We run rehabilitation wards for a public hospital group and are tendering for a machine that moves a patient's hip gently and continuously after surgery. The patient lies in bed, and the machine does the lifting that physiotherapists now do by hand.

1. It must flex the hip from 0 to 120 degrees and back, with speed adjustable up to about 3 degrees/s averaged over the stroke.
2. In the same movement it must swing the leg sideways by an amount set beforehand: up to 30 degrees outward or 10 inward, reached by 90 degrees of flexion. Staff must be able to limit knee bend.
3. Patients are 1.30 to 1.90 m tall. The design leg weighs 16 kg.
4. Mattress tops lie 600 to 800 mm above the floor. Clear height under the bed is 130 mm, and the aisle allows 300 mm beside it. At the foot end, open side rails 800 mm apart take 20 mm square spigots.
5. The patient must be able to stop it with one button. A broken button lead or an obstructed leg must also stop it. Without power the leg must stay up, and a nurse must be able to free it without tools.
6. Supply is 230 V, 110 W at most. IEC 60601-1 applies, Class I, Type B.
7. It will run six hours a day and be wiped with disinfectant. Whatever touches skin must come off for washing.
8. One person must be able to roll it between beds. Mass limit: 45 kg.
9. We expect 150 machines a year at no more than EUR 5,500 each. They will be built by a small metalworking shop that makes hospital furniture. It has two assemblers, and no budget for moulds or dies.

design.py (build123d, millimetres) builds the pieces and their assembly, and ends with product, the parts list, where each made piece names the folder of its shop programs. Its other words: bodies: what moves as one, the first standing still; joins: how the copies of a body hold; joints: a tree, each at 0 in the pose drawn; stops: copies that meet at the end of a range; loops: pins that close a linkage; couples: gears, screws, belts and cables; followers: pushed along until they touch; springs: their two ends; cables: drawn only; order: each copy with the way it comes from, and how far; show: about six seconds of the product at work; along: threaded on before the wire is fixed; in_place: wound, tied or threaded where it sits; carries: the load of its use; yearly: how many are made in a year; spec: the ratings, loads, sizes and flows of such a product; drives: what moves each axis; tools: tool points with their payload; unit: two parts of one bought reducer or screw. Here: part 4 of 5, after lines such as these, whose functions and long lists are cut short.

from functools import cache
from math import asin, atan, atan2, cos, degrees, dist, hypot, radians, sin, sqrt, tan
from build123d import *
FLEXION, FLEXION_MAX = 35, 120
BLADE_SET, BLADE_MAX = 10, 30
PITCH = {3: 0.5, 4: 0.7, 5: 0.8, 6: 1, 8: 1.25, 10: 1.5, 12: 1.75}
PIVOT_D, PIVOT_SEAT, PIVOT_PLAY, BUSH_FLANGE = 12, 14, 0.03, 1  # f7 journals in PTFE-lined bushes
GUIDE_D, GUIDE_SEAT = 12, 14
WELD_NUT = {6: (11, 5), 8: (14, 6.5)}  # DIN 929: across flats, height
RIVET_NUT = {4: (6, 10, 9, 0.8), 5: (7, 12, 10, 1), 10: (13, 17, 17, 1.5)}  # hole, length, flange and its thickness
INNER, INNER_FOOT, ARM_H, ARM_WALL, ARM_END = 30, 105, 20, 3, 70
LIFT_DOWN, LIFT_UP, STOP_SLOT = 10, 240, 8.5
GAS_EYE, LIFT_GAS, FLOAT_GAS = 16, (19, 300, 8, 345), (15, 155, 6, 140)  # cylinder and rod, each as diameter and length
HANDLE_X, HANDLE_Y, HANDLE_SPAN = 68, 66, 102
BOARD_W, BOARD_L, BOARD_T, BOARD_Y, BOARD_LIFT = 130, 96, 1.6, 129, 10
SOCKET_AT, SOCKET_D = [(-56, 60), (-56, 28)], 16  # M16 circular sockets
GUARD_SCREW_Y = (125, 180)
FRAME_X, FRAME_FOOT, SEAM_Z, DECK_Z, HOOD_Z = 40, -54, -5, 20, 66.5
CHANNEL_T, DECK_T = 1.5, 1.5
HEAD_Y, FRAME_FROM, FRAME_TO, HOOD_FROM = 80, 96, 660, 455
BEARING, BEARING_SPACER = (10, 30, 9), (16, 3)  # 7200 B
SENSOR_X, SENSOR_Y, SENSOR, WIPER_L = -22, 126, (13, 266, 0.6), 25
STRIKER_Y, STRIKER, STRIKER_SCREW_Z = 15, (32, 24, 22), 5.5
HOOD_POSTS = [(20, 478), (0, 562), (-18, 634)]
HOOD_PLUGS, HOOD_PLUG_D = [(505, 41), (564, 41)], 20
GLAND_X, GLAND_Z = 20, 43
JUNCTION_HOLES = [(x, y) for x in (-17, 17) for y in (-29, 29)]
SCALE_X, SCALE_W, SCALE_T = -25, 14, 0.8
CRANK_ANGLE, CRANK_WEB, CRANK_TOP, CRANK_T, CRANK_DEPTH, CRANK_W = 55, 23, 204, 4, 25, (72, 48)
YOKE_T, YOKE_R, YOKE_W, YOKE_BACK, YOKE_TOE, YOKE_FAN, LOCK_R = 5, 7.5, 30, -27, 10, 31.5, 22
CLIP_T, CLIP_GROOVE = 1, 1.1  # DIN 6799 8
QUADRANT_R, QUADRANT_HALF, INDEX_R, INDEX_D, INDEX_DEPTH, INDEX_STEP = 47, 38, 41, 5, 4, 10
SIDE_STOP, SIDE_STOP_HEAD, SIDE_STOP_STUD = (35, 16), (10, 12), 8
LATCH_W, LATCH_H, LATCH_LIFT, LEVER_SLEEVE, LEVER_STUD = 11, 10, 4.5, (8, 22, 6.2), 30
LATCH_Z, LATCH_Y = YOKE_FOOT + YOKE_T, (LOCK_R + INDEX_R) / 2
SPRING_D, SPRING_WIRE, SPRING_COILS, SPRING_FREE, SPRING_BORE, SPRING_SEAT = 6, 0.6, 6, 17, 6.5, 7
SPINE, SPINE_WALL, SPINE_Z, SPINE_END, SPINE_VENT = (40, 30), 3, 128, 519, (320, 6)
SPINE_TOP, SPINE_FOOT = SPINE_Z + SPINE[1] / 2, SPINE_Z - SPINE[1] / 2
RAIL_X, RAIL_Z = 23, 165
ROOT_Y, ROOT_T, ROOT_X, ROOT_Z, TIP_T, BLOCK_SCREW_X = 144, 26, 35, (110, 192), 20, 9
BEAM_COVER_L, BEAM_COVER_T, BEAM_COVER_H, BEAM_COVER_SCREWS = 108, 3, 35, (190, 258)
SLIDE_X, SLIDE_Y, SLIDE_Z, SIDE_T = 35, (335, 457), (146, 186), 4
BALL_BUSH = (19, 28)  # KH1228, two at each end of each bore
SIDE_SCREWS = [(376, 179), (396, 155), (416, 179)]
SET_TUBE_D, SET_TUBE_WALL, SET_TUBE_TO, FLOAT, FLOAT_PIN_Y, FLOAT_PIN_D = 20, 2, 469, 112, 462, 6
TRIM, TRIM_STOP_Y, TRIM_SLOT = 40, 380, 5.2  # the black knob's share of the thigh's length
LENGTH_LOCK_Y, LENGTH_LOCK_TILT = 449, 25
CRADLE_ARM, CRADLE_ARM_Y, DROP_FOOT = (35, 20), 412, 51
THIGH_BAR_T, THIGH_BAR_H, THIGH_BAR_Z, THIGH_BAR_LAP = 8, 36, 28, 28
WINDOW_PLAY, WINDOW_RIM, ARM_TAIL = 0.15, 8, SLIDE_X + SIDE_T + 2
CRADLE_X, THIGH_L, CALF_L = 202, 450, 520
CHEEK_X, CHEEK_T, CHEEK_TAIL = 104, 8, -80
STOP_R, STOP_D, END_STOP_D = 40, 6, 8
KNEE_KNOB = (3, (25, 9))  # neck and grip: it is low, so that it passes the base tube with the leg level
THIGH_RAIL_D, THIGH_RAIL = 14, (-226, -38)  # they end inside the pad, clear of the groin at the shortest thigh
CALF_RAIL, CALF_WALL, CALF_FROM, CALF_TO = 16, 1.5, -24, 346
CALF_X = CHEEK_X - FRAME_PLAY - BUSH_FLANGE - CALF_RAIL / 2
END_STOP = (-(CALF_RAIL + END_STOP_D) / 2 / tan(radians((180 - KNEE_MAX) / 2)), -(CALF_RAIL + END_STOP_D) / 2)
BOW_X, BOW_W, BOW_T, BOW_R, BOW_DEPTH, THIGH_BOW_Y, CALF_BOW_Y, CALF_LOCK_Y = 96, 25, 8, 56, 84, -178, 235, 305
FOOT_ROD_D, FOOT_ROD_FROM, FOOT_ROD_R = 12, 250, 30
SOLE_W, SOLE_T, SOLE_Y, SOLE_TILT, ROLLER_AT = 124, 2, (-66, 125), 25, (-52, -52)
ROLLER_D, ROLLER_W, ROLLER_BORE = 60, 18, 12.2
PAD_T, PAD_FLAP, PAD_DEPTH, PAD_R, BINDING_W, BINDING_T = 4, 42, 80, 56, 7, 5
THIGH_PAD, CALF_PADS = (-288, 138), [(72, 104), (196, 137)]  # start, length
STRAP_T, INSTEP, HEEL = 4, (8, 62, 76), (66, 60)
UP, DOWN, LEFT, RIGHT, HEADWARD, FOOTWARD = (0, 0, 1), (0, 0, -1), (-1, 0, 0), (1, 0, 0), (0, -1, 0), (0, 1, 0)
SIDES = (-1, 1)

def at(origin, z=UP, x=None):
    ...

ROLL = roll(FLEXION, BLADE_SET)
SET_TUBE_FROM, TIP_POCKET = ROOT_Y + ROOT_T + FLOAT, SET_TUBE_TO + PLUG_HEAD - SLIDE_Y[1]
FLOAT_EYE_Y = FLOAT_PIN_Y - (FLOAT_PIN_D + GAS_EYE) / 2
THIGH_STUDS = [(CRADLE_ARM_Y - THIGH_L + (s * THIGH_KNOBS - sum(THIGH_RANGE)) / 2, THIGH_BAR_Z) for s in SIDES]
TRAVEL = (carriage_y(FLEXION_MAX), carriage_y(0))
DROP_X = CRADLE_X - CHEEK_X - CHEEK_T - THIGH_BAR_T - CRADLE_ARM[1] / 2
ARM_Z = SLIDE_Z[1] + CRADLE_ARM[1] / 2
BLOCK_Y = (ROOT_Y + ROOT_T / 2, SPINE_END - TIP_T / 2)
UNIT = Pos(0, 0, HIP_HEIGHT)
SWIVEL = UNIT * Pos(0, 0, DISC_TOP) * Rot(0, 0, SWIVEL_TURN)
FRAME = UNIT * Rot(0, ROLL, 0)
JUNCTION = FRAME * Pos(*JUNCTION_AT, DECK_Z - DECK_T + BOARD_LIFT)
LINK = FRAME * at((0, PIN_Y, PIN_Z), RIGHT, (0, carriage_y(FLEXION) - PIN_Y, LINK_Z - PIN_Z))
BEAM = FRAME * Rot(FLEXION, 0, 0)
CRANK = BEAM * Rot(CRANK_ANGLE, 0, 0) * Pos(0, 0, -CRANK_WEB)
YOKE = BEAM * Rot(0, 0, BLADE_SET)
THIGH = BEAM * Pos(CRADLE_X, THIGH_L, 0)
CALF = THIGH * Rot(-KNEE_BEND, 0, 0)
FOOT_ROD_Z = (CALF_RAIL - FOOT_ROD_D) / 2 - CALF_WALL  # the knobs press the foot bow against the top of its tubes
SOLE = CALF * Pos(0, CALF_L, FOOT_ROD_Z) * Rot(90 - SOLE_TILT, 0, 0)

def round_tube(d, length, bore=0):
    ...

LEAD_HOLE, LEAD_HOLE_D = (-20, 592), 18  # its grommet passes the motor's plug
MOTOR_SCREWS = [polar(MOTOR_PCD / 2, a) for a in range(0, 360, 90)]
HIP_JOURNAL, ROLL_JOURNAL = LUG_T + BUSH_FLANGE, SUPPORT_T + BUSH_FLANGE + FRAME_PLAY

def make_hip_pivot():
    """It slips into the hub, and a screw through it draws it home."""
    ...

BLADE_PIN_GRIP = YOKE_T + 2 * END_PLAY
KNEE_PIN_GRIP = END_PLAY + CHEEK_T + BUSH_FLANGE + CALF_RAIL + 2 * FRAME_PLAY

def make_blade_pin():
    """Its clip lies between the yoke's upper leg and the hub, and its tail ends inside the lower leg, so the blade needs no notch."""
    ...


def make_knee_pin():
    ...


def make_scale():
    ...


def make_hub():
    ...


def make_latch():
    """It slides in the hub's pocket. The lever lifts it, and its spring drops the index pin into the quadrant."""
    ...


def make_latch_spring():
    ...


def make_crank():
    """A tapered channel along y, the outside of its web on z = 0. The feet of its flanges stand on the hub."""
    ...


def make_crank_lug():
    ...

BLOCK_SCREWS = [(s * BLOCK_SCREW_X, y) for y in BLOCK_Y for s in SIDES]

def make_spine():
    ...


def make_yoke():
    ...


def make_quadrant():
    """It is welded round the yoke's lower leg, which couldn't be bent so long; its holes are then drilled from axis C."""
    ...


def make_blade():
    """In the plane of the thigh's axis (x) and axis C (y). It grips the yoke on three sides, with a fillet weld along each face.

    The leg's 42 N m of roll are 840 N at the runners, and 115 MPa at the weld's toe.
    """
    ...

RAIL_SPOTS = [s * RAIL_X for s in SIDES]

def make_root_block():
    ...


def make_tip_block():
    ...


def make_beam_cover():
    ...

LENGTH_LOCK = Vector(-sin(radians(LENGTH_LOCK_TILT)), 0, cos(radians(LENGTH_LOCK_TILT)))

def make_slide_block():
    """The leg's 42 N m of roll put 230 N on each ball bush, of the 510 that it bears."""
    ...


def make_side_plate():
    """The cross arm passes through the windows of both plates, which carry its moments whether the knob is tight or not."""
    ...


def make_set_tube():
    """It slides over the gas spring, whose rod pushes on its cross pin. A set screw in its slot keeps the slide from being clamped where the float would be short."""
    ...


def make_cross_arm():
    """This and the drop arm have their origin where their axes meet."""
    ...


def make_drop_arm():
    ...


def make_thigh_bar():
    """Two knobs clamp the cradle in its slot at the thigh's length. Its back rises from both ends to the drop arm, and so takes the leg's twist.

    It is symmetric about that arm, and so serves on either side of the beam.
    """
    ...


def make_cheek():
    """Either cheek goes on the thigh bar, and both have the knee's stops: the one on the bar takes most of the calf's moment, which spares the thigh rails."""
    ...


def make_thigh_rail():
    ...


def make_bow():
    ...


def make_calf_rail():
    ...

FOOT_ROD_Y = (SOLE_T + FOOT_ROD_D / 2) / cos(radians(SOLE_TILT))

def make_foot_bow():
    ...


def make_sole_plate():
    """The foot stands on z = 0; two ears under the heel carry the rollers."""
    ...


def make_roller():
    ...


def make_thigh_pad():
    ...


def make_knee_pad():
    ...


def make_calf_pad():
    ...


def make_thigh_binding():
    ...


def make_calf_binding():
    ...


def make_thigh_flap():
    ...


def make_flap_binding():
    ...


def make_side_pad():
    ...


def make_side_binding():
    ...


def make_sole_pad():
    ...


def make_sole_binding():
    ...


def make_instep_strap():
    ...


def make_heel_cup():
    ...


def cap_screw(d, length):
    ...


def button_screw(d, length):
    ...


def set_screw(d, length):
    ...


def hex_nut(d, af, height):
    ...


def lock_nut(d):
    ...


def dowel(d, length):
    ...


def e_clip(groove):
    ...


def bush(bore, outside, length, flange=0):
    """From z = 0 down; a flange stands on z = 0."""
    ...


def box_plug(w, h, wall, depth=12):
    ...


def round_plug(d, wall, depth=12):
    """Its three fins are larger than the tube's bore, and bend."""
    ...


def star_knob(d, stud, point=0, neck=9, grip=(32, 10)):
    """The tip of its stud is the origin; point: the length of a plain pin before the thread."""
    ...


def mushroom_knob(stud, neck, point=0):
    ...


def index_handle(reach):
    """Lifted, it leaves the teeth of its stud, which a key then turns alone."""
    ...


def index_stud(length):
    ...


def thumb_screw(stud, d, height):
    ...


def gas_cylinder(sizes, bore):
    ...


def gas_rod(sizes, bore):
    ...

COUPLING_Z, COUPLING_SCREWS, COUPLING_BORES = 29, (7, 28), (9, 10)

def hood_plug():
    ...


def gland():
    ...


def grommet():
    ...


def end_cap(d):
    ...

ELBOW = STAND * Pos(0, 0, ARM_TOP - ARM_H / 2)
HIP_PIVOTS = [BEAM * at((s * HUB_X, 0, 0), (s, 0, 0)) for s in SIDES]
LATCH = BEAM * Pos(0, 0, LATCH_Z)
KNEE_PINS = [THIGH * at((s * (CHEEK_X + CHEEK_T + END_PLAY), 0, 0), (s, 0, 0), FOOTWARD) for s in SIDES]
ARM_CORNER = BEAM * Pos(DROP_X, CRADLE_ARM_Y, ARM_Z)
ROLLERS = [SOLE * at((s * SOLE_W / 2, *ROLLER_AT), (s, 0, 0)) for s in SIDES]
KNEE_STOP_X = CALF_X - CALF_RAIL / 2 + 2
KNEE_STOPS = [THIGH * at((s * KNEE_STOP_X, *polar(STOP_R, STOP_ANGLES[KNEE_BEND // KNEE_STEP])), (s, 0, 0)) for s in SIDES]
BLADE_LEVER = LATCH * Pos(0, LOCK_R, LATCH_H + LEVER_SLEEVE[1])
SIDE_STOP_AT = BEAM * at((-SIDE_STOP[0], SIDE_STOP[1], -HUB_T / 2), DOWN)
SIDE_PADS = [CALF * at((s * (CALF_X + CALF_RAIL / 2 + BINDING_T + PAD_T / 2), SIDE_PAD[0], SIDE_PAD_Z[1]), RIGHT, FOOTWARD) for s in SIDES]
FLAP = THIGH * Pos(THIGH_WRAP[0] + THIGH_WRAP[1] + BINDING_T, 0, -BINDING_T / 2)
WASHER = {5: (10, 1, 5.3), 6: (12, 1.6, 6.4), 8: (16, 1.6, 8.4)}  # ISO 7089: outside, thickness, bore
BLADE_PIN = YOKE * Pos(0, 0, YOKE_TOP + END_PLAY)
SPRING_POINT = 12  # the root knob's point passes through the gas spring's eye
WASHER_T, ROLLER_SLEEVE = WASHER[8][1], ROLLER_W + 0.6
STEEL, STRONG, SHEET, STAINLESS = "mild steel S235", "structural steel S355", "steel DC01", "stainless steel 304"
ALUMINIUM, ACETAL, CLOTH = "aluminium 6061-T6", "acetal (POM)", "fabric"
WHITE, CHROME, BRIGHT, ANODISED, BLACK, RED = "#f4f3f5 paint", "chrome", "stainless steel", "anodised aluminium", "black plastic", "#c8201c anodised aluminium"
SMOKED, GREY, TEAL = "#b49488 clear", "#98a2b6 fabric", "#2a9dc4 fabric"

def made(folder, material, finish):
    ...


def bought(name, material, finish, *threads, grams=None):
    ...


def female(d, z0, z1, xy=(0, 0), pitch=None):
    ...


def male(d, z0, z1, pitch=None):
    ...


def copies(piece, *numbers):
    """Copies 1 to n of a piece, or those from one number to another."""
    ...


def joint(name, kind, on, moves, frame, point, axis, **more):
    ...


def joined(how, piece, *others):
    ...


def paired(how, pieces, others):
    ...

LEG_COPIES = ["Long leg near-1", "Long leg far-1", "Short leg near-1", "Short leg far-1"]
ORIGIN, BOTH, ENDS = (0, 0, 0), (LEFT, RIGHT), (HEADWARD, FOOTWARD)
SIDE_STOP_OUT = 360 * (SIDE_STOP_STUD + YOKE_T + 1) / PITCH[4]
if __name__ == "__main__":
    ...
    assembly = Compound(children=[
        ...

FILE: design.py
        *[JUNCTION * Pos(*p, -BOARD_LIFT) * round_tube(4.2, BOARD_LIFT, 3) for p in JUNCTION_HOLES],  # Junction standoff
        *[JUNCTION * Pos(*p, BOARD_T) * button_screw(3, 6) for p in JUNCTION_HOLES],  # Junction screw
        FRAME * Pos(*LEAD_HOLE, DECK_Z) * grommet(),  # Grommet-1
        *[FRAME * Pos(*p, DECK_Z) * hex_nut(4, 7, HOOD_Z - DECK_T - DECK_Z) for p in HOOD_POSTS],  # Hood post
        *[FRAME * Pos(*p, HOOD_Z) * button_screw(4, 8) for p in HOOD_POSTS[::2]],  # Hood screw
        FRAME * Pos(*HOOD_POSTS[1], HOOD_Z) * thumb_screw(8, 13, 18),  # Hood thumb screw-1

        *[FRAME * at((FRAME_X, *p), RIGHT) * hood_plug() for p in HOOD_PLUGS],  # Hood plug
        FRAME * at((GLAND_X, FRAME_TO, GLAND_Z), FOOTWARD) * gland(),  # Gland-1
        FRAME * at((GLAND_X, FRAME_TO - DECK_T, GLAND_Z), HEADWARD) * hex_nut(12, 17, 4),  # Gland nut-1
        FRAME * Pos(SCALE_X, TRAVEL[0] + STRIKER_Y, DECK_Z) * make_scale(),  # Scale-1
        # Beam
        BEAM * make_hub(),  # Hub-1
        CRANK * make_crank(),  # Crank-1
        BEAM * Rot(CRANK_ANGLE - 90, 0, 0) * at((0, 0, 0), RIGHT, FOOTWARD) * make_crank_lug(),  # Crank lug-1
        BEAM * Pos(0, 0, SPINE_Z) * make_spine(),  # Spine-1
        BEAM * at((0, SPINE_END, SPINE_Z), FOOTWARD, RIGHT) * box_plug(*SPINE, SPINE_WALL, 4),  # Spine plug-1
        BEAM * at((-SPINE[0] / 2, SPINE_VENT[0], SPINE_Z + SPINE_VENT[1]), LEFT) * button_screw(4, 6),  # Vent screw-2
        *[p * make_hip_pivot() for p in HIP_PIVOTS],  # Hip pivot
        *[p * Pos(0, 0, HIP_JOURNAL) * button_screw(5, 40) for p in HIP_PIVOTS],  # Pivot screw
        YOKE * make_yoke(),  # Yoke-1
        YOKE * make_quadrant(),  # Quadrant-1
        YOKE * at((0, 0, 0), RIGHT, FOOTWARD) * make_blade(),  # Blade-1
        BLADE_PIN * make_blade_pin(),  # Blade pin-1
        BLADE_PIN * Pos(0, 0, -BLADE_PIN_GRIP - CLIP_GROOVE) * e_clip(8),  # Blade clip-1
        SIDE_STOP_AT * thumb_screw(SIDE_STOP_STUD, *SIDE_STOP_HEAD),  # Side stop-1
        LATCH * make_latch(),  # Latch-1
        LATCH * Pos(0, INDEX_R, -INDEX_DEPTH) * dowel(INDEX_D, INDEX_DEPTH + LATCH_H),  # Index pin-1
        LATCH * Pos(0, LATCH_Y, LATCH_H - SPRING_SEAT) * make_latch_spring(),  # Latch spring-1
        LATCH * Pos(0, LOCK_R, LATCH_H) * round_tube(*LEVER_SLEEVE),  # Lever sleeve-1
        BLADE_LEVER * index_stud(LEVER_STUD),  # Lever stud-1
        BLADE_LEVER * Rot(0, 0, -90) * index_handle(44),  # Blade lever-1
        BEAM * Pos(0, ROOT_Y, RAIL_Z) * make_root_block(),  # Root block-1
        BEAM * Pos(0, SPINE_END - TIP_T, RAIL_Z) * make_tip_block(),  # Tip block-1
        *[BEAM * at((*p, SPINE_TOP - SPINE_WALL), DOWN) * cap_screw(6, 12) for p in BLOCK_SCREWS],  # Block screw
        *[BEAM * at((x, ROOT_Y, RAIL_Z), FOOTWARD) * dowel(GUIDE_D, SPINE_END - ROOT_Y) for x in RAIL_SPOTS],  # Rail
        *[BEAM * at((s * (RAIL_X + GUIDE_D / 2 + 6), BLOCK_Y[0], RAIL_Z), (s, 0, 0)) * set_screw(5, 6) for s in SIDES],  # Rail set screw
        BEAM * Pos(0, ROOT_Y + ROOT_T, SPINE_FOOT - BEAM_COVER_T) * make_beam_cover(),  # Beam cover-1
        *[BEAM * at((0, y, SPINE_FOOT - BEAM_COVER_T), DOWN) * button_screw(3, 6) for y in BEAM_COVER_SCREWS],  # Beam cover screw
        BEAM * Pos(0, BLOCK_Y[0], RAIL_Z + FLOAT_GAS[0] / 2 - SPRING_POINT) * mushroom_knob(42, 14, SPRING_POINT),  # Spring knob-1
        BEAM * at((0, BLOCK_Y[0], RAIL_Z), FOOTWARD, UP) * gas_cylinder(FLOAT_GAS, 6.1),  # Float cylinder-1
        BEAM * at((0, FLOAT_EYE_Y, RAIL_Z), HEADWARD, RIGHT) * gas_rod(FLOAT_GAS, 6),  # Float piston-1
        BEAM * at((0, SET_TUBE_FROM, RAIL_Z), FOOTWARD, RIGHT) * make_set_tube(),  # Set tube-1
        BEAM * at((-9, FLOAT_PIN_Y, RAIL_Z), RIGHT) * round_tube(FLOAT_PIN_D, 18, 3.6),  # Float pin-1
        BEAM * at((0, SET_TUBE_TO, RAIL_Z), FOOTWARD) * round_plug(SET_TUBE_D, SET_TUBE_WALL, 3.6),  # Set tube plug-1
        BEAM * Pos(0, SLIDE_Y[0], RAIL_Z) * make_slide_block(),  # Slide block-1
        *[BEAM * at((x, y - s * k * BALL_BUSH[1], RAIL_Z), (0, -s, 0)) * round_tube(*BALL_BUSH, GUIDE_D + 0.03) for k in (1, 0) for y, s in zip(SLIDE_Y, SIDES) for x in RAIL_SPOTS],  # Ball bush
        *[BEAM * at((s * SLIDE_X - (s < 0) * SIDE_T, 0, 0), RIGHT, FOOTWARD) * make_side_plate() for s in SIDES],  # Side plate
        *[BEAM * at((s * (SLIDE_X + SIDE_T), *p), (s, 0, 0)) * button_screw(5, 12) for s in SIDES for p in SIDE_SCREWS],  # Slide screw
        BEAM * at(LENGTH_LOCK * SET_TUBE_D / 2 + (0, LENGTH_LOCK_Y, RAIL_Z), LENGTH_LOCK) * star_knob(6, 20),  # Length knob-1
        BEAM * Pos(0, TRIM_STOP_Y, RAIL_Z + SET_TUBE_D / 2 - SET_TUBE_WALL + 12) * set_screw(5, 12),  # Trim stop-1
        # Cradle
        BEAM * Pos(0, CRADLE_ARM_Y, SLIDE_Z[1] + CRADLE_ARM[1] - 30) * mushroom_knob(30, 20),  # Arm knob-1
        ARM_CORNER * make_cross_arm(),  # Cross arm-1
        ARM_CORNER * make_drop_arm(),  # Drop arm-1
        *[ARM_CORNER * at(p, out, FOOTWARD) * box_plug(*CRADLE_ARM, ARM_WALL, 8) for p, out in (((-DROP_X - ARM_TAIL, 0, 0), LEFT), ((0, 0, DROP_FOOT - ARM_Z), DOWN))],  # Arm plug
        BEAM * Pos(0, CRADLE_ARM_Y, SLIDE_Z[1]) * round_tube(12, CRADLE_ARM[1], 8.4),  # Arm sleeve-1
        BEAM * at((DROP_X + CRADLE_ARM[1] / 2, CRADLE_ARM_Y, THIGH_BAR_Z), RIGHT, FOOTWARD) * make_thigh_bar(),  # Thigh bar-1
        *[THIGH * at((-CHEEK_X, *p), LEFT) * star_knob(8, CHEEK_T + THIGH_BAR_T) for p in THIGH_STUDS],  # Thigh knob
        *[THIGH * at((s * CHEEK_X - (s < 0) * CHEEK_T, 0, 0), RIGHT, FOOTWARD) * make_cheek() for s in SIDES],  # Cheek
        *[THIGH * at((s * (CHEEK_X + CHEEK_T), *END_STOP), (-s, 0, 0)) * dowel(END_STOP_D, 20) for s in SIDES],  # Knee end stop
        *[p * star_knob(8, CHEEK_X + CHEEK_T - KNEE_STOP_X, CHEEK_X - KNEE_STOP_X, *KNEE_KNOB) for p in KNEE_STOPS],  # Knee stop
        *[THIGH * at((s * (CHEEK_X - THIGH_RAIL_D / 2), THIGH_RAIL[0], 0), FOOTWARD) * make_thigh_rail() for s in SIDES],  # Thigh rail
        *[THIGH * at((s * (CHEEK_X - THIGH_RAIL_D / 2), THIGH_RAIL[0], 0), HEADWARD) * end_cap(THIGH_RAIL_D) for s in SIDES],  # Rail cap
        THIGH * Pos(0, THIGH_BOW_Y, -THIGH_RAIL_D / 2 - BOW_DEPTH) * make_bow(),  # Thigh bow-1
        *[p * make_knee_pin() for p in KNEE_PINS],  # Knee pin
        *[p * Pos(0, 0, -KNEE_PIN_GRIP - CLIP_T) * e_clip(8) for p in KNEE_PINS],  # Knee clip
        *[CALF * Pos(s * CALF_X, 0, 0) * make_calf_rail() for s in SIDES],  # Calf rail
        *[CALF * at((s * CALF_X, CALF_FROM, 0), HEADWARD) * box_plug(CALF_RAIL, CALF_RAIL, CALF_WALL) for s in SIDES],  # Calf plug
        CALF * Pos(0, CALF_BOW_Y, -CALF_RAIL / 2 - BOW_DEPTH) * make_bow(),  # Calf bow-1
        *[CALF * at((s * (CALF_X + CALF_RAIL / 2), 0, 0), (s, 0, 0)) * bush(10, 12, 16, BUSH_FLANGE) for s in SIDES],  # Knee bush
        *[CALF * at((s * CALF_X, CALF_LOCK_Y, -CALF_RAIL / 2), DOWN) * hex_nut(6, *WELD_NUT[6]) for s in SIDES],  # Calf nut
        *[CALF * at((s * CALF_X, CALF_LOCK_Y, FOOT_ROD_Z - FOOT_ROD_D / 2), DOWN) * star_knob(6, 40) for s in SIDES],  # Calf knob
        CALF * Pos(0, CALF_L + FOOT_ROD_Y, FOOT_ROD_Z) * make_foot_bow(),  # Foot bow-1
        SOLE * make_sole_plate(),  # Sole plate-1
        *[p * Pos(0, 0, z) * round_tube(*WASHER[8]) for z in (0, WASHER_T + ROLLER_SLEEVE) for p in ROLLERS],  # Roller washer
        *[p * Pos(0, 0, WASHER_T) * round_tube(12, ROLLER_SLEEVE, 8.2) for p in ROLLERS],  # Roller sleeve
        *[p * Pos(0, 0, WASHER_T + (ROLLER_SLEEVE - ROLLER_W) / 2) * make_roller() for p in ROLLERS],  # Roller
        *[p * Pos(0, 0, 2 * WASHER_T + ROLLER_SLEEVE) * cap_screw(8, 35) for p in ROLLERS],  # Roller bolt
        *[p * at((0, 0, -SOLE_T), DOWN) * lock_nut(8) for p in ROLLERS],  # Roller nut
        # Pads
        THIGH * Pos(0, THIGH_PAD[0], 0) * make_thigh_pad(),  # Thigh pad-1
        *[THIGH * Pos(0, y, 0) * make_thigh_binding() for y in (THIGH_PAD[0] - BINDING_W, sum(THIGH_PAD))],  # Thigh binding
        FLAP * make_thigh_flap(),  # Thigh flap-1
        FLAP * make_flap_binding(),  # Flap binding-1
        CALF * Pos(0, CALF_PADS[0][0], 0) * make_knee_pad(),  # Knee pad-1
        CALF * Pos(0, CALF_PADS[1][0], 0) * make_calf_pad(),  # Calf pad-1
        *[CALF * Pos(0, y, 0) * make_calf_binding() for pad in CALF_PADS for y in (pad[0] - BINDING_W, sum(pad))],  # Calf binding
        *[p * make_side_pad() for p in SIDE_PADS],  # Side pad
        *[p * make_side_binding() for p in SIDE_PADS],  # Side binding
        SOLE * make_sole_pad(),  # Sole pad-1
        SOLE * make_sole_binding(),  # Sole binding-1
        SOLE * Pos(0, INSTEP[0], PAD_T) * make_instep_strap(),  # Instep strap-1
        SOLE * Pos(0, SOLE_Y[0] + 4, PAD_T) * make_heel_cup(),  # Heel cup-1
    ])

product = {
    "name": "Bedside hip continuous passive motion machine",
    "yearly": 150,
    "pieces": {
        "Long leg near": made("long_leg_near", STEEL, WHITE),
        "Long leg far": made("long_leg_far", STEEL, WHITE),
        "Short leg near": made("short_leg_near", STEEL, WHITE),
        "Short leg far": made("short_leg_far", STEEL, WHITE),
        "Outer cross tube": made("outer_cross_tube", STEEL, WHITE),
        "Inner cross tube": made("inner_cross_tube", STEEL, WHITE),
        "Column": made("column", STEEL, WHITE),
        "Foot disc": made("foot_disc", STEEL, WHITE),
        "Castor nut": bought("rivet nut M10", STEEL, "zinc steel", female(10, 0, 17)),
        "Lever pad": made("lever_pad", STEEL, WHITE),
        "Column nut": bought("weld nut DIN 929 M8", STEEL, WHITE, female(8, 0, WELD_NUT[8][1])),
        "Shelf stud": bought("weld stud M6x12", STEEL, WHITE, male(6, 1, 12)),
        "Leg plug": bought("ribbed tube plug 50x25", "HDPE", BLACK),
        "Castor stem": bought("swivel castor 50 with brake and M10 stem", STEEL, "zinc steel", male(10, 0, 15), grams=25),
        "Castor fork": bought("swivel castor 50 with brake and M10 stem", STEEL, "zinc steel", grams=100),
        "Castor wheel": bought("swivel castor 50 with brake and M10 stem", "PA6", "dark grey plastic", grams=40),
        "Lift cylinder": bought("gas spring 8/19, stroke 260, 250 N, with barrel ends", STEEL, "black paint", grams=290),
        "Lift piston": bought("gas spring 8/19, stroke 260, 250 N, with barrel ends", "steel C45", CHROME, grams=150),
        "Lower strut sleeve": bought("steel spacer 8x6.2x33", STEEL, "zinc steel"),
        "Lower strut bolt": {"bought": "ISO7380 M6x45"},
        "Strut nut": {"bought": "ISO7040 M6"},
        "Lift stop": {"bought": "ISO4762 M8x12"},
        "Column lever": bought("adjustable clamp lever 62 with steel stud M8x18", "zinc", "black paint", male(8, 0, 18), grams=70),
        "Inner column": made("inner_column", STRONG, CHROME),
        "Arm": made("arm", STRONG, CHROME),
        "Upper strut sleeve": bought("steel spacer 8x6.2x27", STEEL, "zinc steel"),
        "Strut washer": {"bought": "ISO7089 M6"},
        "Upper strut bolt": {"bought": "ISO7380 M6x40"},
        "Shelf bracket": made("shelf_bracket", STAINLESS, BRIGHT),
        "Rear hanger": made("rear_hanger", STAINLESS, CHROME),
        "Front hanger": made("front_hanger", STAINLESS, CHROME),
        "Shelf": made("shelf", STAINLESS, WHITE),
        "Shelf nut": {"bought": "ISO7040 M6"},
        "Shelf screw": {"bought": "ISO7380 M3x4"},
        "Chassis": made("chassis", SHEET, "dark grey paint"),
        "Box cover": made("box_cover", SHEET, WHITE),
        "Panel": made("panel", "aluminium 5052-H32", "#f1f1f3 anodised aluminium"),
        "Cover nut": {"bought": "CLINCH M4"},
        "Box foot": bought("screw-on case foot 18x15", "PP", "light grey plastic"),
        "Foot screw": {"bought": "ISO7380 M4x10"},
        "Handle": bought("bow handle 102 with M4 brass inserts", "PA6-GF30", BLACK, *[female(4, 0, 10, (0, s * HANDLE_SPAN / 2)) for s in SIDES], grams=20),
        "Handle screw": {"bought": "ISO7380 M4x10"},
        "Mains switch": bought("two-pole snap-in rocker switch 250 V 10 A, green", "PA6 V0", BLACK, grams=12),
        "Mains rocker": bought("two-pole snap-in rocker switch 250 V 10 A, green", "PC V0", "#11806f plastic", grams=3),
        "Lamp": bought("panel LED 8 mm, 2 V 10 mA", "PA6", BLACK, male(8, -12, 0, pitch=1), grams=3),
        "Lamp nut": {"bought": "ISO4035 M8x1"},
        "Speed pot": bought("potentiometer 10k, 24 mm", STEEL, "zinc steel", male(10, 0, 8, pitch=0.75), grams=14),
        "Speed shaft": bought("potentiometer 10k, 24 mm", "brass C360", "brass", grams=4),
        "Pot nut": {"bought": "ISO4035 M10x0.75"},
        "Speed knob": bought("push-on knob 22 with cap, for a 6 mm knurled shaft", "ABS", "light grey plastic", grams=5),
        "Load pot": bought("potentiometer 10k, 24 mm", STEEL, "zinc steel", male(10, 0, 8, pitch=0.75), grams=14),
        "Load shaft": bought("potentiometer 10k, 24 mm", "brass C360", "brass", grams=4),
        "Load dial": bought("dial plate 30 with a 270 degree scale, for a 10 mm bush", "aluminium 5052-H32", ANODISED),
        "Load knob": bought("push-on knob 22 with cap, for a 6 mm knurled shaft", "ABS", "light grey plastic", grams=5),
        "Knob cap": bought("push-on knob 22 with cap, for a 6 mm knurled shaft", "ABS", "#f0b020 plastic", grams=1),
        "Board": made("board", "FR4", "green"),
        "Board standoff": {"bought": "STANDOFF M3x10"},
        "Board screw": {"bought": "ISO7380 M3x6"},
        "Transformer": bought("potted medical toroidal transformer 230 V to 20 V 120 VA with thermal fuse", "copper", BLACK, grams=1300),
        "Transformer bolt": {"bought": "ISO4762 M6x55"},
        "Transformer washer": {"bought": "ISO7089 M6"},
        "Transformer nut": {"bought": "ISO7040 M6"},
        "Earth stud": {"bought": "STUD M4x12"},
        "Earth nut": {"bought": "ISO4032 M4"},
        "Earth lug": bought("ring terminal M4", "copper", "tin"),
        "Mains inlet": bought("mains inlet IEC 60320 C14 with two fuses T1A, 250 V", "PA6 V0", BLACK, grams=22),
        "Inlet screw": {"bought": "ISO7380 M3x8"},
        "Inlet nut": {"bought": "ISO4032 M3"},
        "Drive socket": bought("keyed circular socket M16, 8 poles, 5 A", "zinc", CHROME, male(SOCKET_D, -12, 0, pitch=1), grams=14),
        "Drive plug": bought("keyed circular plug M16 with screw ring and cable grip, 8 poles, 5 A", "zinc", CHROME, grams=20),
        "Remote socket": bought("keyed circular socket M16, 3 poles, 5 A", "zinc", CHROME, male(SOCKET_D, -12, 0, pitch=1), grams=14),
        "Remote plug": bought("keyed circular plug M16 with screw ring and cable grip, 3 poles, 5 A", "zinc", CHROME, grams=20),
        "Socket nut": bought("panel nut M16x1", "brass C360", CHROME, female(SOCKET_D, 0, 3, pitch=1)),
        "Remote": bought("patient's hand switch, one button, normally closed, 30 V 1 A", "ABS", BLACK, grams=55),
        "Remote button": bought("patient's hand switch, one button, normally closed, 30 V 1 A", "ABS", BLACK, grams=2),
        "Base tube": made("base_tube", STEEL, WHITE),
        "Nose plate": made("nose_plate", STEEL, WHITE),
        "Cross plate": made("cross_plate", STEEL, WHITE),
        "Tube nut": bought("weld nut DIN 929 M6", STEEL, WHITE, female(6, 0, WELD_NUT[6][1])),
        "Tube plug": bought("ribbed tube plug 20", "TPE", "grey plastic"),
        "Arm end plug": bought("ribbed tube plug 30x20", "HDPE", BLACK),
        "Safety washer": bought("serrated safety washer 13x8.4x1.2", "spring steel", "blackened steel"),
        "Arm bolt": {"bought": "ISO4762 M8x12"},
        "Cable tie": bought("cable tie 4.8", "PA6", "white plastic"),
        "Support": made("support", ALUMINIUM, WHITE),
        "Support bush": bought("flanged PTFE-lined bronze bush 12x14x12", "phosphor bronze", "bronze"),
        "Support screw": {"bought": "ISO10642 M6x20"},
        "Swivel bush": bought("flanged PTFE-lined bronze bush 12x14x9", "phosphor bronze", "bronze"),
        "Thrust washer": made("thrust_washer", ACETAL, "white plastic"),
        "Swivel": made("swivel", STAINLESS, BRIGHT),
        "Swivel washer": bought("wide washer ISO 7093 M6, 18x6.4x1.6", STAINLESS, "steel"),
        "Swivel screw": {"bought": "ISO7380 M6x10"},
        "Runner": made("runner", "brass C360", CHROME),
        "Runner screw": {"bought": "ISO4762 M5x25"},
        "Guard": made("guard", "PET", SMOKED),
        "Guard nut": bought("rivet nut M5", STEEL, "zinc steel", female(5, 0, RIVET_NUT[5][1])),
        "Guard washer": bought("wide washer ISO 7093 M5, 15x5.3x1.2", STEEL, "blackened steel"),
        "Guard screw": {"bought": "ISO7380 M5x16"},
        "Floor spacer": bought("spacer 18x5.3x12", "PA6", BLACK),
        "Guard floor": made("guard_floor", "PET", SMOKED),
        "Floor washer": {"bought": "ISO7089 M5"},
        "Floor screw": {"bought": "ISO7380 M5x25"},
        "Steady knob": bought("star knob 32 with steel stud M6x14", "PA6-GF30", BLACK, male(6, 0, 14), grams=20),
        "Steady tube": made("steady_tube", STAINLESS, CHROME),
        "Steady plug": bought("ribbed tube plug 16", "TPE", BLACK),
        "Steady bar": made("steady_bar", STAINLESS, CHROME),
        "Post": made("post", STAINLESS, CHROME),
        "Post plug": bought("ribbed tube plug 22", "TPE", BLACK),
        "Bar clamp": made("bar_clamp", ALUMINIUM, WHITE),
        "Post knob": bought("star knob 32 with steel stud M6x14", "PA6-GF30", BLACK, male(6, 0, 14), grams=20),
        "Bar knob": bought("mushroom knob 46 with steel stud M8x16", "PA6-GF30", "white plastic", male(8, 0, 16), grams=45),
        "Foot bar": made("foot_bar", STAINLESS, BRIGHT),
        "Vent nut": bought("rivet nut M4", STAINLESS, CHROME, female(4, 0, 10)),
        "Vent screw": {"bought": "ISO7380 M4x6"},
        "Upright": made("upright", STAINLESS, CHROME),
        "Spigot": made("spigot", STAINLESS, CHROME),
        "Spigot plug": bought("ribbed tube plug 20x20", "HDPE", BLACK),
        "Upright plug": bought("ribbed tube plug 40x20", "HDPE", BLACK),
        "Channel": made("channel", SHEET, WHITE),
        "Deck": made("deck", SHEET, WHITE),
        "Hood": made("hood", SHEET, WHITE),
        "Head": made("head", STRONG, WHITE),
        "Thrust block": made("thrust_block", ALUMINIUM, ANODISED),
        "Motor plate": made("motor_plate", ALUMINIUM, ANODISED),
        "Tail": made("tail", ALUMINIUM, WHITE),
        "Roll pivot": made("roll_pivot", "steel C45", "blackened steel"),
        "Frame pin": bought("slotted spring pin ISO 8752 4x12", "spring steel", "blackened steel"),
        "Side screw": {"bought": "ISO7380 M5x10"},
        "Channel screw": {"bought": "ISO7380 M5x10"},
        "Deck screw": {"bought": "ISO7380 M4x8"},
        "Lug": made("lug", STRONG, WHITE),
        "Lug bush": bought("flanged PTFE-lined bronze bush 12x14x12", "phosphor bronze", "bronze"),
        "Guide rod": bought("hardened and ground shaft 12 h6 x 370", "hardened shaft steel", CHROME),
        "Rod set screw": {"bought": "ISO4026 M5x10"},
        "Journal bush": bought("PTFE-lined bronze bush 10x12x10", "phosphor bronze", "bronze"),
        "Bearing outer ring": bought("angular contact ball bearing 7200 B 2RS, 10x30x9, for pairing back to back", "hardened shaft steel", "steel", grams=20),
        "Bearing inner ring": bought("angular contact ball bearing 7200 B 2RS, 10x30x9, for pairing back to back", "hardened shaft steel", "steel", grams=12),
        "Bearing spacer": bought("hardened and ground washer 16x10.1x3", "hardened shaft steel", "steel"),
        "Retainer": made("retainer", STAINLESS, BRIGHT),
        "Retainer screw": {"bought": "ISO7380 M4x10"},
        "Lead screw": bought("trapezoidal lead screw Tr16x4, self-locking, with machined ends and bronze flange nut", "steel C45", "steel", male(10, 2 * BEARING[2] + 1, COUPLING_Z - 0.2, pitch=0.75), grams=470),
        "Lead nut": bought("trapezoidal lead screw Tr16x4, self-locking, with machined ends and bronze flange nut", "phosphor bronze", "bronze", grams=170),
        "Bearing nut": bought("self-locking bearing nut GUK M10x0.75", STEEL, "zinc steel", female(10, 0, 7.6, pitch=0.75)),
        "Coupling": bought("jaw coupling 30x35, bores 9 and 10, 12.5 N m", ALUMINIUM, ANODISED, *[{**female(5, z, z, (0, -5)), "to": [0, -15, z]} for z in COUPLING_SCREWS], grams=50),
        "Coupling screw": {"bought": "ISO4026 M5x10"},
        "Gearmotor": bought("DC motor 24 V 65 W 3.5 A with planetary gearhead 36:1, 86 rpm, 5.6 N m", STEEL, "zinc steel", *[female(5, 0, -10, p) for p in MOTOR_SCREWS], grams=1700),
        "Motor shaft": bought("DC motor 24 V 65 W 3.5 A with planetary gearhead 36:1, 86 rpm, 5.6 N m", "steel C45", "steel"),
        "Motor screw": {"bought": "ISO4762 M5x16"},
        "Carriage": made("carriage", ALUMINIUM, ANODISED),
        "Carriage bush": bought("PTFE-lined bronze bush 12x14x20", "phosphor bronze", "bronze"),
        "Nut screw": {"bought": "ISO4762 M5x20"},
        "Travel sensor": bought("self-adhesive membrane potentiometer 250, 10k, with lead and keyed plug", "PET", "dark grey plastic", grams=8),
        "Wiper": bought("sprung wiper M6x25 with acetal nose, 2 N", STAINLESS, "steel", male(6, 3, WIPER_L), grams=4),
        "Link bush": bought("PTFE-lined bronze bush 10x12x8", "phosphor bronze", "bronze"),
        "Fin bush": bought("PTFE-lined bronze bush 10x12x6", "phosphor bronze", "bronze"),
        "Link": made("link", ALUMINIUM, "polished aluminium"),
        "Link pin": made("pin", "steel C45", "blackened steel"),
        "Link clip": {"bought": "DIN6799 8"},
        "Striker": made("striker", ALUMINIUM, RED),
        "Striker screw": {"bought": "ISO4762 M4x16"},
        "Trip rod": made("trip_rod", STAINLESS, CHROME),
        "Cursor stop": bought("slotted spring pin ISO 8752 2x12", "spring steel", "blackened steel"),
        "Trip post": made("trip_post", ALUMINIUM, "polished aluminium"),
        "Post screw": {"bought": "ISO7380 M4x8"},
        "Flexion cursor": made("cursor", ALUMINIUM, RED),
        "Extension cursor": made("cursor", ALUMINIUM, ANODISED),
        "Cursor screw": bought("knurled thumb screw M4x8", STAINLESS, CHROME, male(4, -8, 0)),
        "Flag": made("flag", ALUMINIUM, ANODISED),
        "Flag screw": {"bought": "ISO4026 M4x10"},
        "Limit switch": bought("V3 microswitch with pin plunger, 250 V 10 A", "PBT-GF30 V0", BLACK, grams=7),
        "Switch plunger": bought("V3 microswitch with pin plunger, 250 V 10 A", "PBT-GF30 V0", "red plastic", grams=0.1),
        "Cut-out switch": bought("V3 microswitch with pin plunger, 30 V DC 6 A, positive opening", "PBT-GF30 V0", BLACK, grams=7),
        "Cut-out plunger": bought("V3 microswitch with pin plunger, 30 V DC 6 A, positive opening", "PBT-GF30 V0", "red plastic", grams=0.1),
        "Deck nut": {"bought": "CLINCH M3"},
        "Switch spacer": bought("spacer 6x3.2x18", "brass C360", CHROME),
        "Switch screw": {"bought": "ISO4762 M3x45"},
        "Junction board": made("junction_board", "FR4", "green"),
        "Junction standoff": {"bought": "STANDOFF M3x10"},
        "Junction screw": {"bought": "ISO7380 M3x6"},
        "Grommet": bought("grommet 18x14.4", "rubber EPDM", "black rubber"),
        "Hood post": bought("hexagon standoff M4x45", "brass C360", CHROME, female(4, 0, 12), female(4, 45, 33)),
        "Hood screw": {"bought": "ISO7380 M4x8"},
        "Hood thumb screw": bought("tall knurled thumb screw M4x8", STAINLESS, CHROME, male(4, -8, 0)),
        "Hood plug": bought("snap-in blanking plug 20", "PA6", "light grey plastic"),
        "Gland": {"bought": "GLAND M12"},
        "Gland nut": bought("gland lock nut M12x1.5", "PA6", "grey plastic", female(12, 0, 4, pitch=1.5)),
        "Scale": made("scale", STAINLESS, BRIGHT),
        "Hub": made("hub", STRONG, CHROME),
        "Crank": made("crank", STRONG, CHROME),
        "Crank lug": made("crank_lug", STRONG, CHROME),
        "Spine": made("spine", STRONG, CHROME),
        "Spine plug": bought("ribbed tube plug 40x30", "HDPE", "white plastic"),
        "Hip pivot": made("hip_pivot", "steel C45", "blackened steel"),
        "Pivot screw": {"bought": "ISO7380 M5x40"},
        "Yoke": made("yoke", STRONG, CHROME),
        "Quadrant": made("quadrant", STRONG, CHROME),
        "Blade": made("blade", STRONG, CHROME),
        "Blade pin": made("blade_pin", "steel C45", "blackened steel"),
        "Blade clip": {"bought": "DIN6799 8"},
        "Side stop": bought("knurled thumb screw M4x8, head 10x12", STAINLESS, CHROME, male(4, -SIDE_STOP_STUD, 0)),
        "Latch": made("latch", "steel C45", "blackened steel"),
        "Index pin": bought("hardened dowel pin ISO 8734 5 m6 x 14", "hardened shaft steel", "steel"),
        "Latch spring": made("latch_spring", "spring steel", "steel"),
        "Lever sleeve": bought("steel spacer 8x6.2x22", STAINLESS, "steel"),
        "Lever stud": bought("adjustable clamp lever 44 with hexagon socket and steel stud M6x30", STEEL, "blackened steel", male(6, -LEVER_STUD, 0), grams=18),
        "Blade lever": bought("adjustable clamp lever 44 with hexagon socket and steel stud M6x30", "zinc", "#f0401a paint", grams=32),
        "Root block": made("root_block", ALUMINIUM, WHITE),
        "Tip block": made("tip_block", ALUMINIUM, ANODISED),
        "Block screw": {"bought": "ISO4762 M6x12"},
        "Rail": bought("hardened and ground shaft 12 h6 x 375", "hardened shaft steel", CHROME),
        "Rail set screw": {"bought": "ISO4026 M5x6"},
        "Beam cover": made("beam_cover", "ABS", "white plastic"),
        "Beam cover screw": {"bought": "ISO7380 M3x6"},
        "Spring knob": bought("mushroom knob 46 with steel stud M8x42, 6 mm dog point", "PA6-GF30", "white plastic", male(8, SPRING_POINT, 42), grams=48),
        "Float cylinder": bought("gas spring 6/15, stroke 115, 80 N, with barrel ends", STEEL, "black paint", grams=101),
        "Float piston": bought("gas spring 6/15, stroke 115, 80 N, with barrel ends", "steel C45", CHROME, grams=48),
        "Set tube": made("set_tube", STRONG, "blackened steel"),
        "Float pin": bought("slotted spring pin ISO 8752 6x18", "spring steel", "blackened steel"),
        "Set tube plug": bought("short ribbed tube plug 20", "TPE", BLACK),
        "Slide block": made("slide_block", ALUMINIUM, ANODISED),
        "Ball bush": bought("sealed linear ball bush KH1228, 12x19x28", "hardened shaft steel", "steel", grams=18),
        "Side plate": made("side_plate", STAINLESS, CHROME),
        "Slide screw": {"bought": "ISO7380 M5x12"},
        "Length knob": bought("star knob 32 with steel stud M6x20", "PA6-GF30", BLACK, male(6, 0, 20), grams=22),
        "Trim stop": {"bought": "ISO4026 M5x12"},
        "Arm knob": bought("mushroom knob 46 with steel stud M8x30", "PA6-GF30", "white plastic", male(8, 0, 30), grams=45),
        "Cross arm": made("cross_arm", STAINLESS, CHROME),
        "Drop arm": made("drop_arm", STAINLESS, CHROME),
        "Arm plug": bought("ribbed tube plug 35x20", "HDPE", BLACK),
        "Arm sleeve": bought("steel spacer 12x8.4x20", STAINLESS, CHROME),
        "Thigh bar": made("thigh_bar", STAINLESS, CHROME),
        "Thigh knob": bought("star knob 32 with steel collar and stud M8x16", "PA6-GF30", BLACK, male(8, 0, CHEEK_T + THIGH_BAR_T), grams=26),
        "Cheek": made("cheek", STRONG, CHROME),
        "Knee end stop": {"bought": "ISO2338 8x20"},
        "Knee stop": bought("low star knob 25 with steel stud M8x24 of class 10.9, 6 mm dog point", "PA6-GF30", BLACK, male(8, CHEEK_X - KNEE_STOP_X, CHEEK_X + CHEEK_T - KNEE_STOP_X), grams=18),
        "Thigh rail": made("thigh_rail", STRONG, CHROME),
        "Rail cap": bought("push-in domed buffer 14", "TPE", "grey plastic"),
        "Thigh bow": made("bow", STRONG, CHROME),
        "Knee pin": made("knee_pin", "steel C45", "blackened steel"),
        "Knee clip": {"bought": "DIN6799 8"},
        "Calf rail": made("calf_rail", STRONG, CHROME),
        "Calf plug": bought("ribbed tube plug 16x16", "HDPE", BLACK),
        "Calf bow": made("bow", STRONG, CHROME),
        "Knee bush": bought("flanged PTFE-lined bronze bush 10x12x17", "phosphor bronze", "bronze"),
        "Calf nut": bought("weld nut DIN 929 M6", STEEL, CHROME, female(6, 0, WELD_NUT[6][1])),
        "Calf knob": bought("star knob 32 with steel stud M6x40", "PA6-GF30", BLACK, male(6, 0, 40), grams=26),
        "Foot bow": made("foot_bow", STRONG, CHROME),
        "Sole plate": made("sole_plate", STRONG, CHROME),
        "Roller washer": {"bought": "ISO7089 M8"},
        "Roller sleeve": bought("steel spacer 12x8.2x18.6", STAINLESS, "steel"),
        "Roller": made("roller", ACETAL, BLACK),
        "Roller bolt": {"bought": "ISO4762 M8x35"},
        "Roller nut": {"bought": "ISO7040 M8"},
        "Thigh pad": made("thigh_pad", CLOTH, GREY),
        "Thigh binding": made("thigh_binding", CLOTH, TEAL),
        "Thigh flap": made("thigh_flap", CLOTH, GREY),
        "Flap binding": made("flap_binding", CLOTH, TEAL),
        "Knee pad": made("knee_pad", CLOTH, GREY),
        "Calf pad": made("calf_pad", CLOTH, GREY),
        "Calf binding": made("calf_binding", CLOTH, TEAL),
        "Side pad": made("side_pad", CLOTH, GREY),
        "Side binding": made("side_binding", CLOTH, TEAL),
        "Sole pad": made("sole_pad", CLOTH, GREY),
        "Sole binding": made("sole_binding", CLOTH, TEAL),
        "Instep strap": made("instep_strap", CLOTH, GREY),
        "Heel cup": made("heel_cup", CLOTH, GREY),
    },
    "bodies": {
        "stand": ["Column-1"],
        "fork 1": ["Castor fork-1"],
        "fork 2": ["Castor fork-2"],
        "fork 3": ["Castor fork-3"],
        "fork 4": ["Castor fork-4"],
        "wheel 1": ["Castor wheel-1"],
        "wheel 2": ["Castor wheel-2"],
        "wheel 3": ["Castor wheel-3"],
        "wheel 4": ["Castor wheel-4"],

        "lift": [
            "Inner column-1", "Arm-1", "Lift cylinder-1", "Upper strut sleeve-1", "Strut washer-1", "Upper strut bolt-1", "Strut nut-2",
            *copies("Base tube", 2), "Nose plate-1", *copies("Cross plate", 2),
            *copies("Tube nut", 2), *copies("Tube plug", 2), "Arm end plug-1", "Safety washer-1", "Safety washer-2", *copies("Arm bolt", 2),
            *copies("Cable tie", 2), *copies("Support", 2), *copies("Support bush", 2), *copies("Support screw", 4), "Swivel bush-1", "Guard-1",
            *copies("Guard nut", 4), *copies("Guard washer", 4), *copies("Guard screw", 4),
            *copies("Floor spacer", 3), "Guard floor-1", *copies("Floor washer", 3), *copies("Floor screw", 3), *copies("Steady knob", 2),
        ],
        "rocker": ["Mains rocker-1"],
        "speed knob": ["Speed shaft-1", "Speed knob-1", "Knob cap-1"],
        "load knob": ["Load shaft-1", "Load knob-1", "Knob cap-2"],
        "frame": [
            "Earth stud-3", "Earth nut-3", "Earth lug-3", "Channel-1", "Deck-1", "Hood-1", "Head-1", "Thrust block-1", "Motor plate-1", "Tail-1",
            *copies("Roll pivot", 2), *copies("Side screw", 4), *copies("Channel screw", 8), *copies("Deck screw", 6), *copies("Lug", 2), *copies("Lug bush", 2),
            *copies("Frame pin", 8), *copies("Guide rod", 2), *copies("Rod set screw", 2), "Journal bush-1", *copies("Bearing outer ring", 2), "Retainer-1",
            *copies("Retainer screw", 3), "Gearmotor-1", *copies("Motor screw", 4), *copies("Trip post", 2), *copies("Post screw", 5), *copies("Limit switch", 2),
            *copies("Cut-out switch", 2), *copies("Deck nut", 4), *copies("Switch spacer", 4), *copies("Switch screw", 4), "Travel sensor-1", "Grommet-1",
            "Junction board-1", *copies("Junction standoff", 4), *copies("Junction screw", 4), *copies("Hood plug", 2),
            *copies("Hood post", 3), *copies("Hood screw", 2), "Hood thumb screw-1", "Gland-1", "Gland nut-1", "Scale-1",
        ],
        "button": ["Remote button-1"],
        "slide": [
            "Slide block-1", *copies("Ball bush", 8), *copies("Side plate", 2), *copies("Slide screw", 6), "Length knob-1", "Trim stop-1", "Arm knob-1",
            "Cross arm-1", "Drop arm-1", *copies("Arm plug", 2), "Arm sleeve-1", "Thigh bar-1",
        ],
        "cradle": [
            *copies("Cheek", 2), *copies("Thigh knob", 2), *copies("Knee end stop", 2), *copies("Thigh rail", 2), *copies("Rail cap", 2), "Thigh bow-1",
            *copies("Knee pin", 2), *copies("Knee clip", 2), "Thigh pad-1", *copies("Thigh binding", 2), "Thigh flap-1", "Flap binding-1",
        ],
        "swivel": ["Thrust washer-1", "Swivel-1", "Swivel washer-1", "Swivel screw-1", *copies("Runner", 2), *copies("Runner screw", 4)],
        "steady": [*copies("Steady tube", 2), *copies("Steady plug", 2), "Steady bar-1", "Post-1", "Post plug-1"],
        "foot bar": [
            "Bar clamp-1", "Post knob-1", "Bar knob-1", "Foot bar-1", *copies("Upright", 2), *copies("Spigot", 2), *copies("Spigot plug", 2),
            *copies("Upright plug", 4), "Vent nut-1", "Vent screw-1",
        ],
        "screw": [*copies("Bearing inner ring", 2), *copies("Bearing spacer", 2), "Lead screw-1", "Bearing nut-1", "Coupling-1", *copies("Coupling screw", 2), "Motor shaft-1"],
        "carriage": ["Lead nut-1", "Carriage-1", *copies("Carriage bush", 4), *copies("Nut screw", 2), "Fin bush-1", "Striker-1", *copies("Striker screw", 2), "Wiper-1"],
        "beam": [
            "Link bush-1", "Hub-1", "Crank-1", "Crank lug-1", "Spine-1", "Spine plug-1", *copies("Hip pivot", 2), *copies("Pivot screw", 2),
            "Vent screw-2", "Root block-1", "Tip block-1", *copies("Block screw", 4), *copies("Rail", 2), *copies("Rail set screw", 2), "Beam cover-1",
            *copies("Beam cover screw", 2), "Spring knob-1", "Float cylinder-1",
        ],
        "link": ["Link-1", *copies("Link pin", 2), *copies("Link clip", 2)],
        "trip rod": ["Trip rod-1", "Flexion cursor-1", "Extension cursor-1", *copies("Cursor screw", 2), *copies("Cursor stop", 2), "Flag-1", "Flag screw-1"],
        "plunger 1": ["Switch plunger-1"],
        "plunger 2": ["Switch plunger-2"],
        "plunger 3": ["Cut-out plunger-1"],
        "plunger 4": ["Cut-out plunger-2"],
        "latch": ["Latch-1", "Index pin-1", "Latch spring-1", "Lever sleeve-1", "Lever stud-1", "Blade lever-1"],
        "side stop": ["Side stop-1"],
        "yoke": ["Yoke-1", "Quadrant-1", "Blade-1", "Blade pin-1", "Blade clip-1"],
        "piston": ["Float piston-1"],
        "set tube": ["Set tube-1", "Float pin-1", "Set tube plug-1"],
        "knee stop 1": ["Knee stop-1"],
        "knee stop 2": ["Knee stop-2"],
        "calf": [
            *copies("Calf rail", 2), *copies("Calf plug", 2), "Calf bow-1", *copies("Knee bush", 2), *copies("Calf nut", 2), *copies("Calf knob", 2), "Knee pad-1",
            "Calf pad-1", *copies("Calf binding", 4), *copies("Side pad", 2), *copies("Side binding", 2),
        ],
        "foot": [
            "Foot bow-1", "Sole plate-1", *copies("Roller washer", 4), *copies("Roller sleeve", 2), *copies("Roller bolt", 2), *copies("Roller nut", 2),
            "Sole pad-1", "Sole binding-1", "Instep strap-1", "Heel cup-1",
        ],
        "roller 1": ["Roller-1"],
        "roller 2": ["Roller-2"],
    },
    # Every screw that has no lock nut or safety washer, and is not turned by hand, is set with medium threadlocker.
    "joins": [
        # MIG and TIG fillet welds
        *joined("weld", "Outer cross tube-1", "Short leg near-1", "Short leg far-1", "Column-1"),
        *joined("weld", "Inner cross tube-1", "Long leg near-1", "Long leg far-1", "Column-1"),
        *paired("weld", LEG_COPIES[:2], LEG_COPIES[2:]),
        *joined("weld", "Column-1", "Lever pad-1", "Column nut-1", *copies("Shelf stud", 2)),
        *joined("weld", "Foot disc-1", "Outer cross tube-1", "Inner cross tube-1"),
        *joined("weld", "Inner column-1", "Arm-1"),
        *joined("weld", "Shelf bracket-1", "Rear hanger-1", "Front hanger-1"),
        *joined("weld", "Shelf-1", "Rear hanger-1", "Front hanger-1"),
        *[pair for tube in copies("Base tube", 2) for pair in joined("weld", tube, "Nose plate-1", *copies("Cross plate", 2))],
        *paired("weld", copies("Base tube", 2), copies("Tube nut", 2)),
        *joined("weld", "Steady bar-1", "Post-1", *copies("Steady tube", 2)),
        *joined("weld", "Foot bar-1", *copies("Upright", 2)),
        *paired("weld", copies("Upright", 2), copies("Spigot", 2)),
        *joined("weld", "Crank-1", "Hub-1", "Crank lug-1", "Spine-1"),
        *joined("weld", "Head-1", *copies("Lug", 2)),
        *joined("weld", "Yoke-1", "Quadrant-1", "Blade-1"),
        *joined("weld", "Quadrant-1", "Blade-1"),
        *joined("weld", "Cross arm-1", "Drop arm-1", "Arm sleeve-1"),
        *joined("weld", "Drop arm-1", "Thigh bar-1"),
        *paired("weld", copies("Thigh rail", 2), copies("Cheek", 2)),
        *joined("weld", "Thigh bow-1", *copies("Thigh rail", 2)),
        *joined("weld", "Calf bow-1", *copies("Calf rail", 2)),
        *paired("weld", copies("Calf rail", 2), copies("Calf nut", 2)),
        *joined("weld", "Foot bow-1", "Sole plate-1"),
        *paired("crimp", [*LEG_COPIES, "Foot bar-1"], [*copies("Castor nut", 4), "Vent nut-1"]),
        *paired("crimp", [tube for tube in copies("Base tube", 2) for _ in GUARD_SCREW_Y], copies("Guard nut", 4)),
        *joined("press", "Deck-1", *copies("Deck nut", 4), *copies("Junction standoff", 4), "Earth stud-3"),
        *joined("press", "Channel-1", *copies("Frame pin", 8)),
        *paired("press", [wall for wall in ("Head-1", "Thrust block-1", "Tail-1", "Motor plate-1") for _ in SIDES], copies("Frame pin", 8)),
        *joined("press", "Trip rod-1", *copies("Cursor stop", 2)),
        *paired("press", ["Arm-1", *copies("Spigot", 2), *copies("Calf rail", 2)], ["Arm end plug-1", *copies("Spigot plug", 2), *copies("Calf plug", 2)]),
        *paired("press", LEG_COPIES, copies("Leg plug", 4)),
        *paired("press", [*copies("Base tube", 2), *copies("Steady tube", 2), "Post-1", *copies("Upright", 2), *copies("Upright", 2)], [*copies("Tube plug", 2), *copies("Steady plug", 2), "Post plug-1", *copies("Upright plug", 4)]),
        *paired("press", ["Spine-1", "Cross arm-1", "Drop arm-1"], ["Spine plug-1", *copies("Arm plug", 2)]),
        *paired("press", [*copies("Support", 2), *copies("Lug", 2), *copies("Calf rail", 2)], [*copies("Support bush", 2), *copies("Lug bush", 2), *copies("Knee bush", 2)]),
        *paired("press", ["Nose plate-1", "Head-1", "Crank lug-1"], ["Swivel bush-1", "Journal bush-1", "Link bush-1"]),
        *joined("press", "Carriage-1", "Fin bush-1", *copies("Carriage bush", 4)),
        *joined("press", "Slide block-1", *copies("Ball bush", 8)),
        *paired("press", ["Head-1", "Tail-1", "Latch-1", *copies("Cheek", 2)], [*copies("Roll pivot", 2), "Index pin-1", *copies("Knee end stop", 2)]),
        *joined("press", "Set tube-1", "Float pin-1", "Set tube plug-1"),
        *paired("press", copies("Thigh rail", 2), copies("Rail cap", 2)),
        *joined("press", "Box cover-1", *copies("Cover nut", 4), "Earth stud-4"),
        *joined("press", "Chassis-1", "Earth stud-1", *copies("Board standoff", 4)),
        *joined("press", "Panel-1", "Earth stud-2"),
        *paired("press", ["Drive socket-1", "Remote socket-1"], ["Drive plug-1", "Remote plug-1"]),  # pushed in and locked by their screw rings
        *joined("tie", "Base tube-2", *copies("Cable tie", 2)),
        *joined("snap", "Panel-1", "Mains switch-1"),
        *joined("snap", "Hood-1", *copies("Hood plug", 2)),
        *paired("press", ["Speed knob-1", "Load knob-1"], ["Speed shaft-1", "Load shaft-1"]),
        *joined("rests", "Shelf-1", *copies("Box foot", 4)),
        *joined("glue", "Deck-1", "Scale-1"),  # adhesive film
        *joined("glue", "Channel-1", "Travel sensor-1"),  # adhesive film
        # The pads are not glued: they cling to hook tape on the rails and the sole plate, and peel off for washing
        *joined("glue", "Sole plate-1", "Sole pad-1"),
        *joined("glue", "Thigh pad-1", *copies("Thigh rail", 2)),
        *[pair for rail in copies("Calf rail", 2) for pair in joined("glue", rail, "Knee pad-1", "Calf pad-1")],
        *joined("sew", "Thigh pad-1", *copies("Thigh binding", 2)),
        *joined("sew", "Thigh flap-1", "Thigh pad-1", "Flap binding-1"),
        *paired("sew", 2 * ["Knee pad-1"] + 2 * ["Calf pad-1"], copies("Calf binding", 4)),
        *[pair for pad in copies("Side pad", 2) for pair in joined("sew", pad, *copies("Calf binding", 4))],
        *paired("sew", copies("Side pad", 2), copies("Side binding", 2)),
        *joined("sew", "Sole pad-1", "Sole binding-1", "Instep strap-1", "Heel cup-1"),
    ],
    "joints": [
        # The gas spring's 250 to 325 N balance the 280 N on the inner column.
        joint("height", "slide", "stand", "lift", ELBOW, ORIGIN, UP, range=[-LIFT_DOWN, LIFT_UP], holds_by=["Column lever-1", "Inner column-1"]),
        # Abduction is not free: the blade gives tan(roll) = tan(setting) x sin(flexion), so it reaches its 30 degrees at 90 of flexion.
        # The thigh's outward rotation comes of the same roll and has no joint. Flexion and blade each run through their range at any value of the other.
        joint("abduction", "hinge", "lift", "frame", UNIT, ORIGIN, FOOTWARD, range=[-BLADE_MAX - ROLL, BLADE_MAX - ROLL], after={"side stop": SIDE_STOP_OUT, "latch": LATCH_LIFT, "flexion": 90 - FLEXION}),
        joint("flexion", "hinge", "frame", "beam", FRAME, ORIGIN, RIGHT, range=[-FLEXION, FLEXION_MAX - FLEXION], after={"blade": 0}, holds_by=["Lead screw-1", "Lead nut-1"]),
        joint("latch", "slide", "beam", "latch", LATCH, (0, LOCK_R, LATCH_H / 2), UP, range=[0, LATCH_LIFT]),
        # The side stop meets the quadrant at 10 degrees inward, which is all that the slide can follow. It goes into the hub's other hole when the cradle changes sides.
        joint("side stop", "screw", "beam", "side stop", SIDE_STOP_AT, ORIGIN, UP, pitch=PITCH[4], range=[0, SIDE_STOP_OUT], comes_out=True),
        # At 90 of flexion the leg turns axis C with 42 N m, and with 60 if set 10 inward. 130 N m put 3.2 kN on the index pin: 161 MPa of shear.
        # The blade is set with the leg level, when the pin is free of load.
        joint("blade", "hinge", "beam", "yoke", BEAM, ORIGIN, UP, range=[-BLADE_MAX - BLADE_SET, BLADE_MAX - BLADE_SET], after={"side stop": SIDE_STOP_OUT, "latch": LATCH_LIFT, "flexion": 0}, holds_by=["Index pin-1", "Quadrant-1"]),
        joint("swivel", "hinge", "lift", "swivel", SWIVEL, ORIGIN, UP),
        joint("crank pin", "hinge", "beam", "link", LINK, ORIGIN, UP),
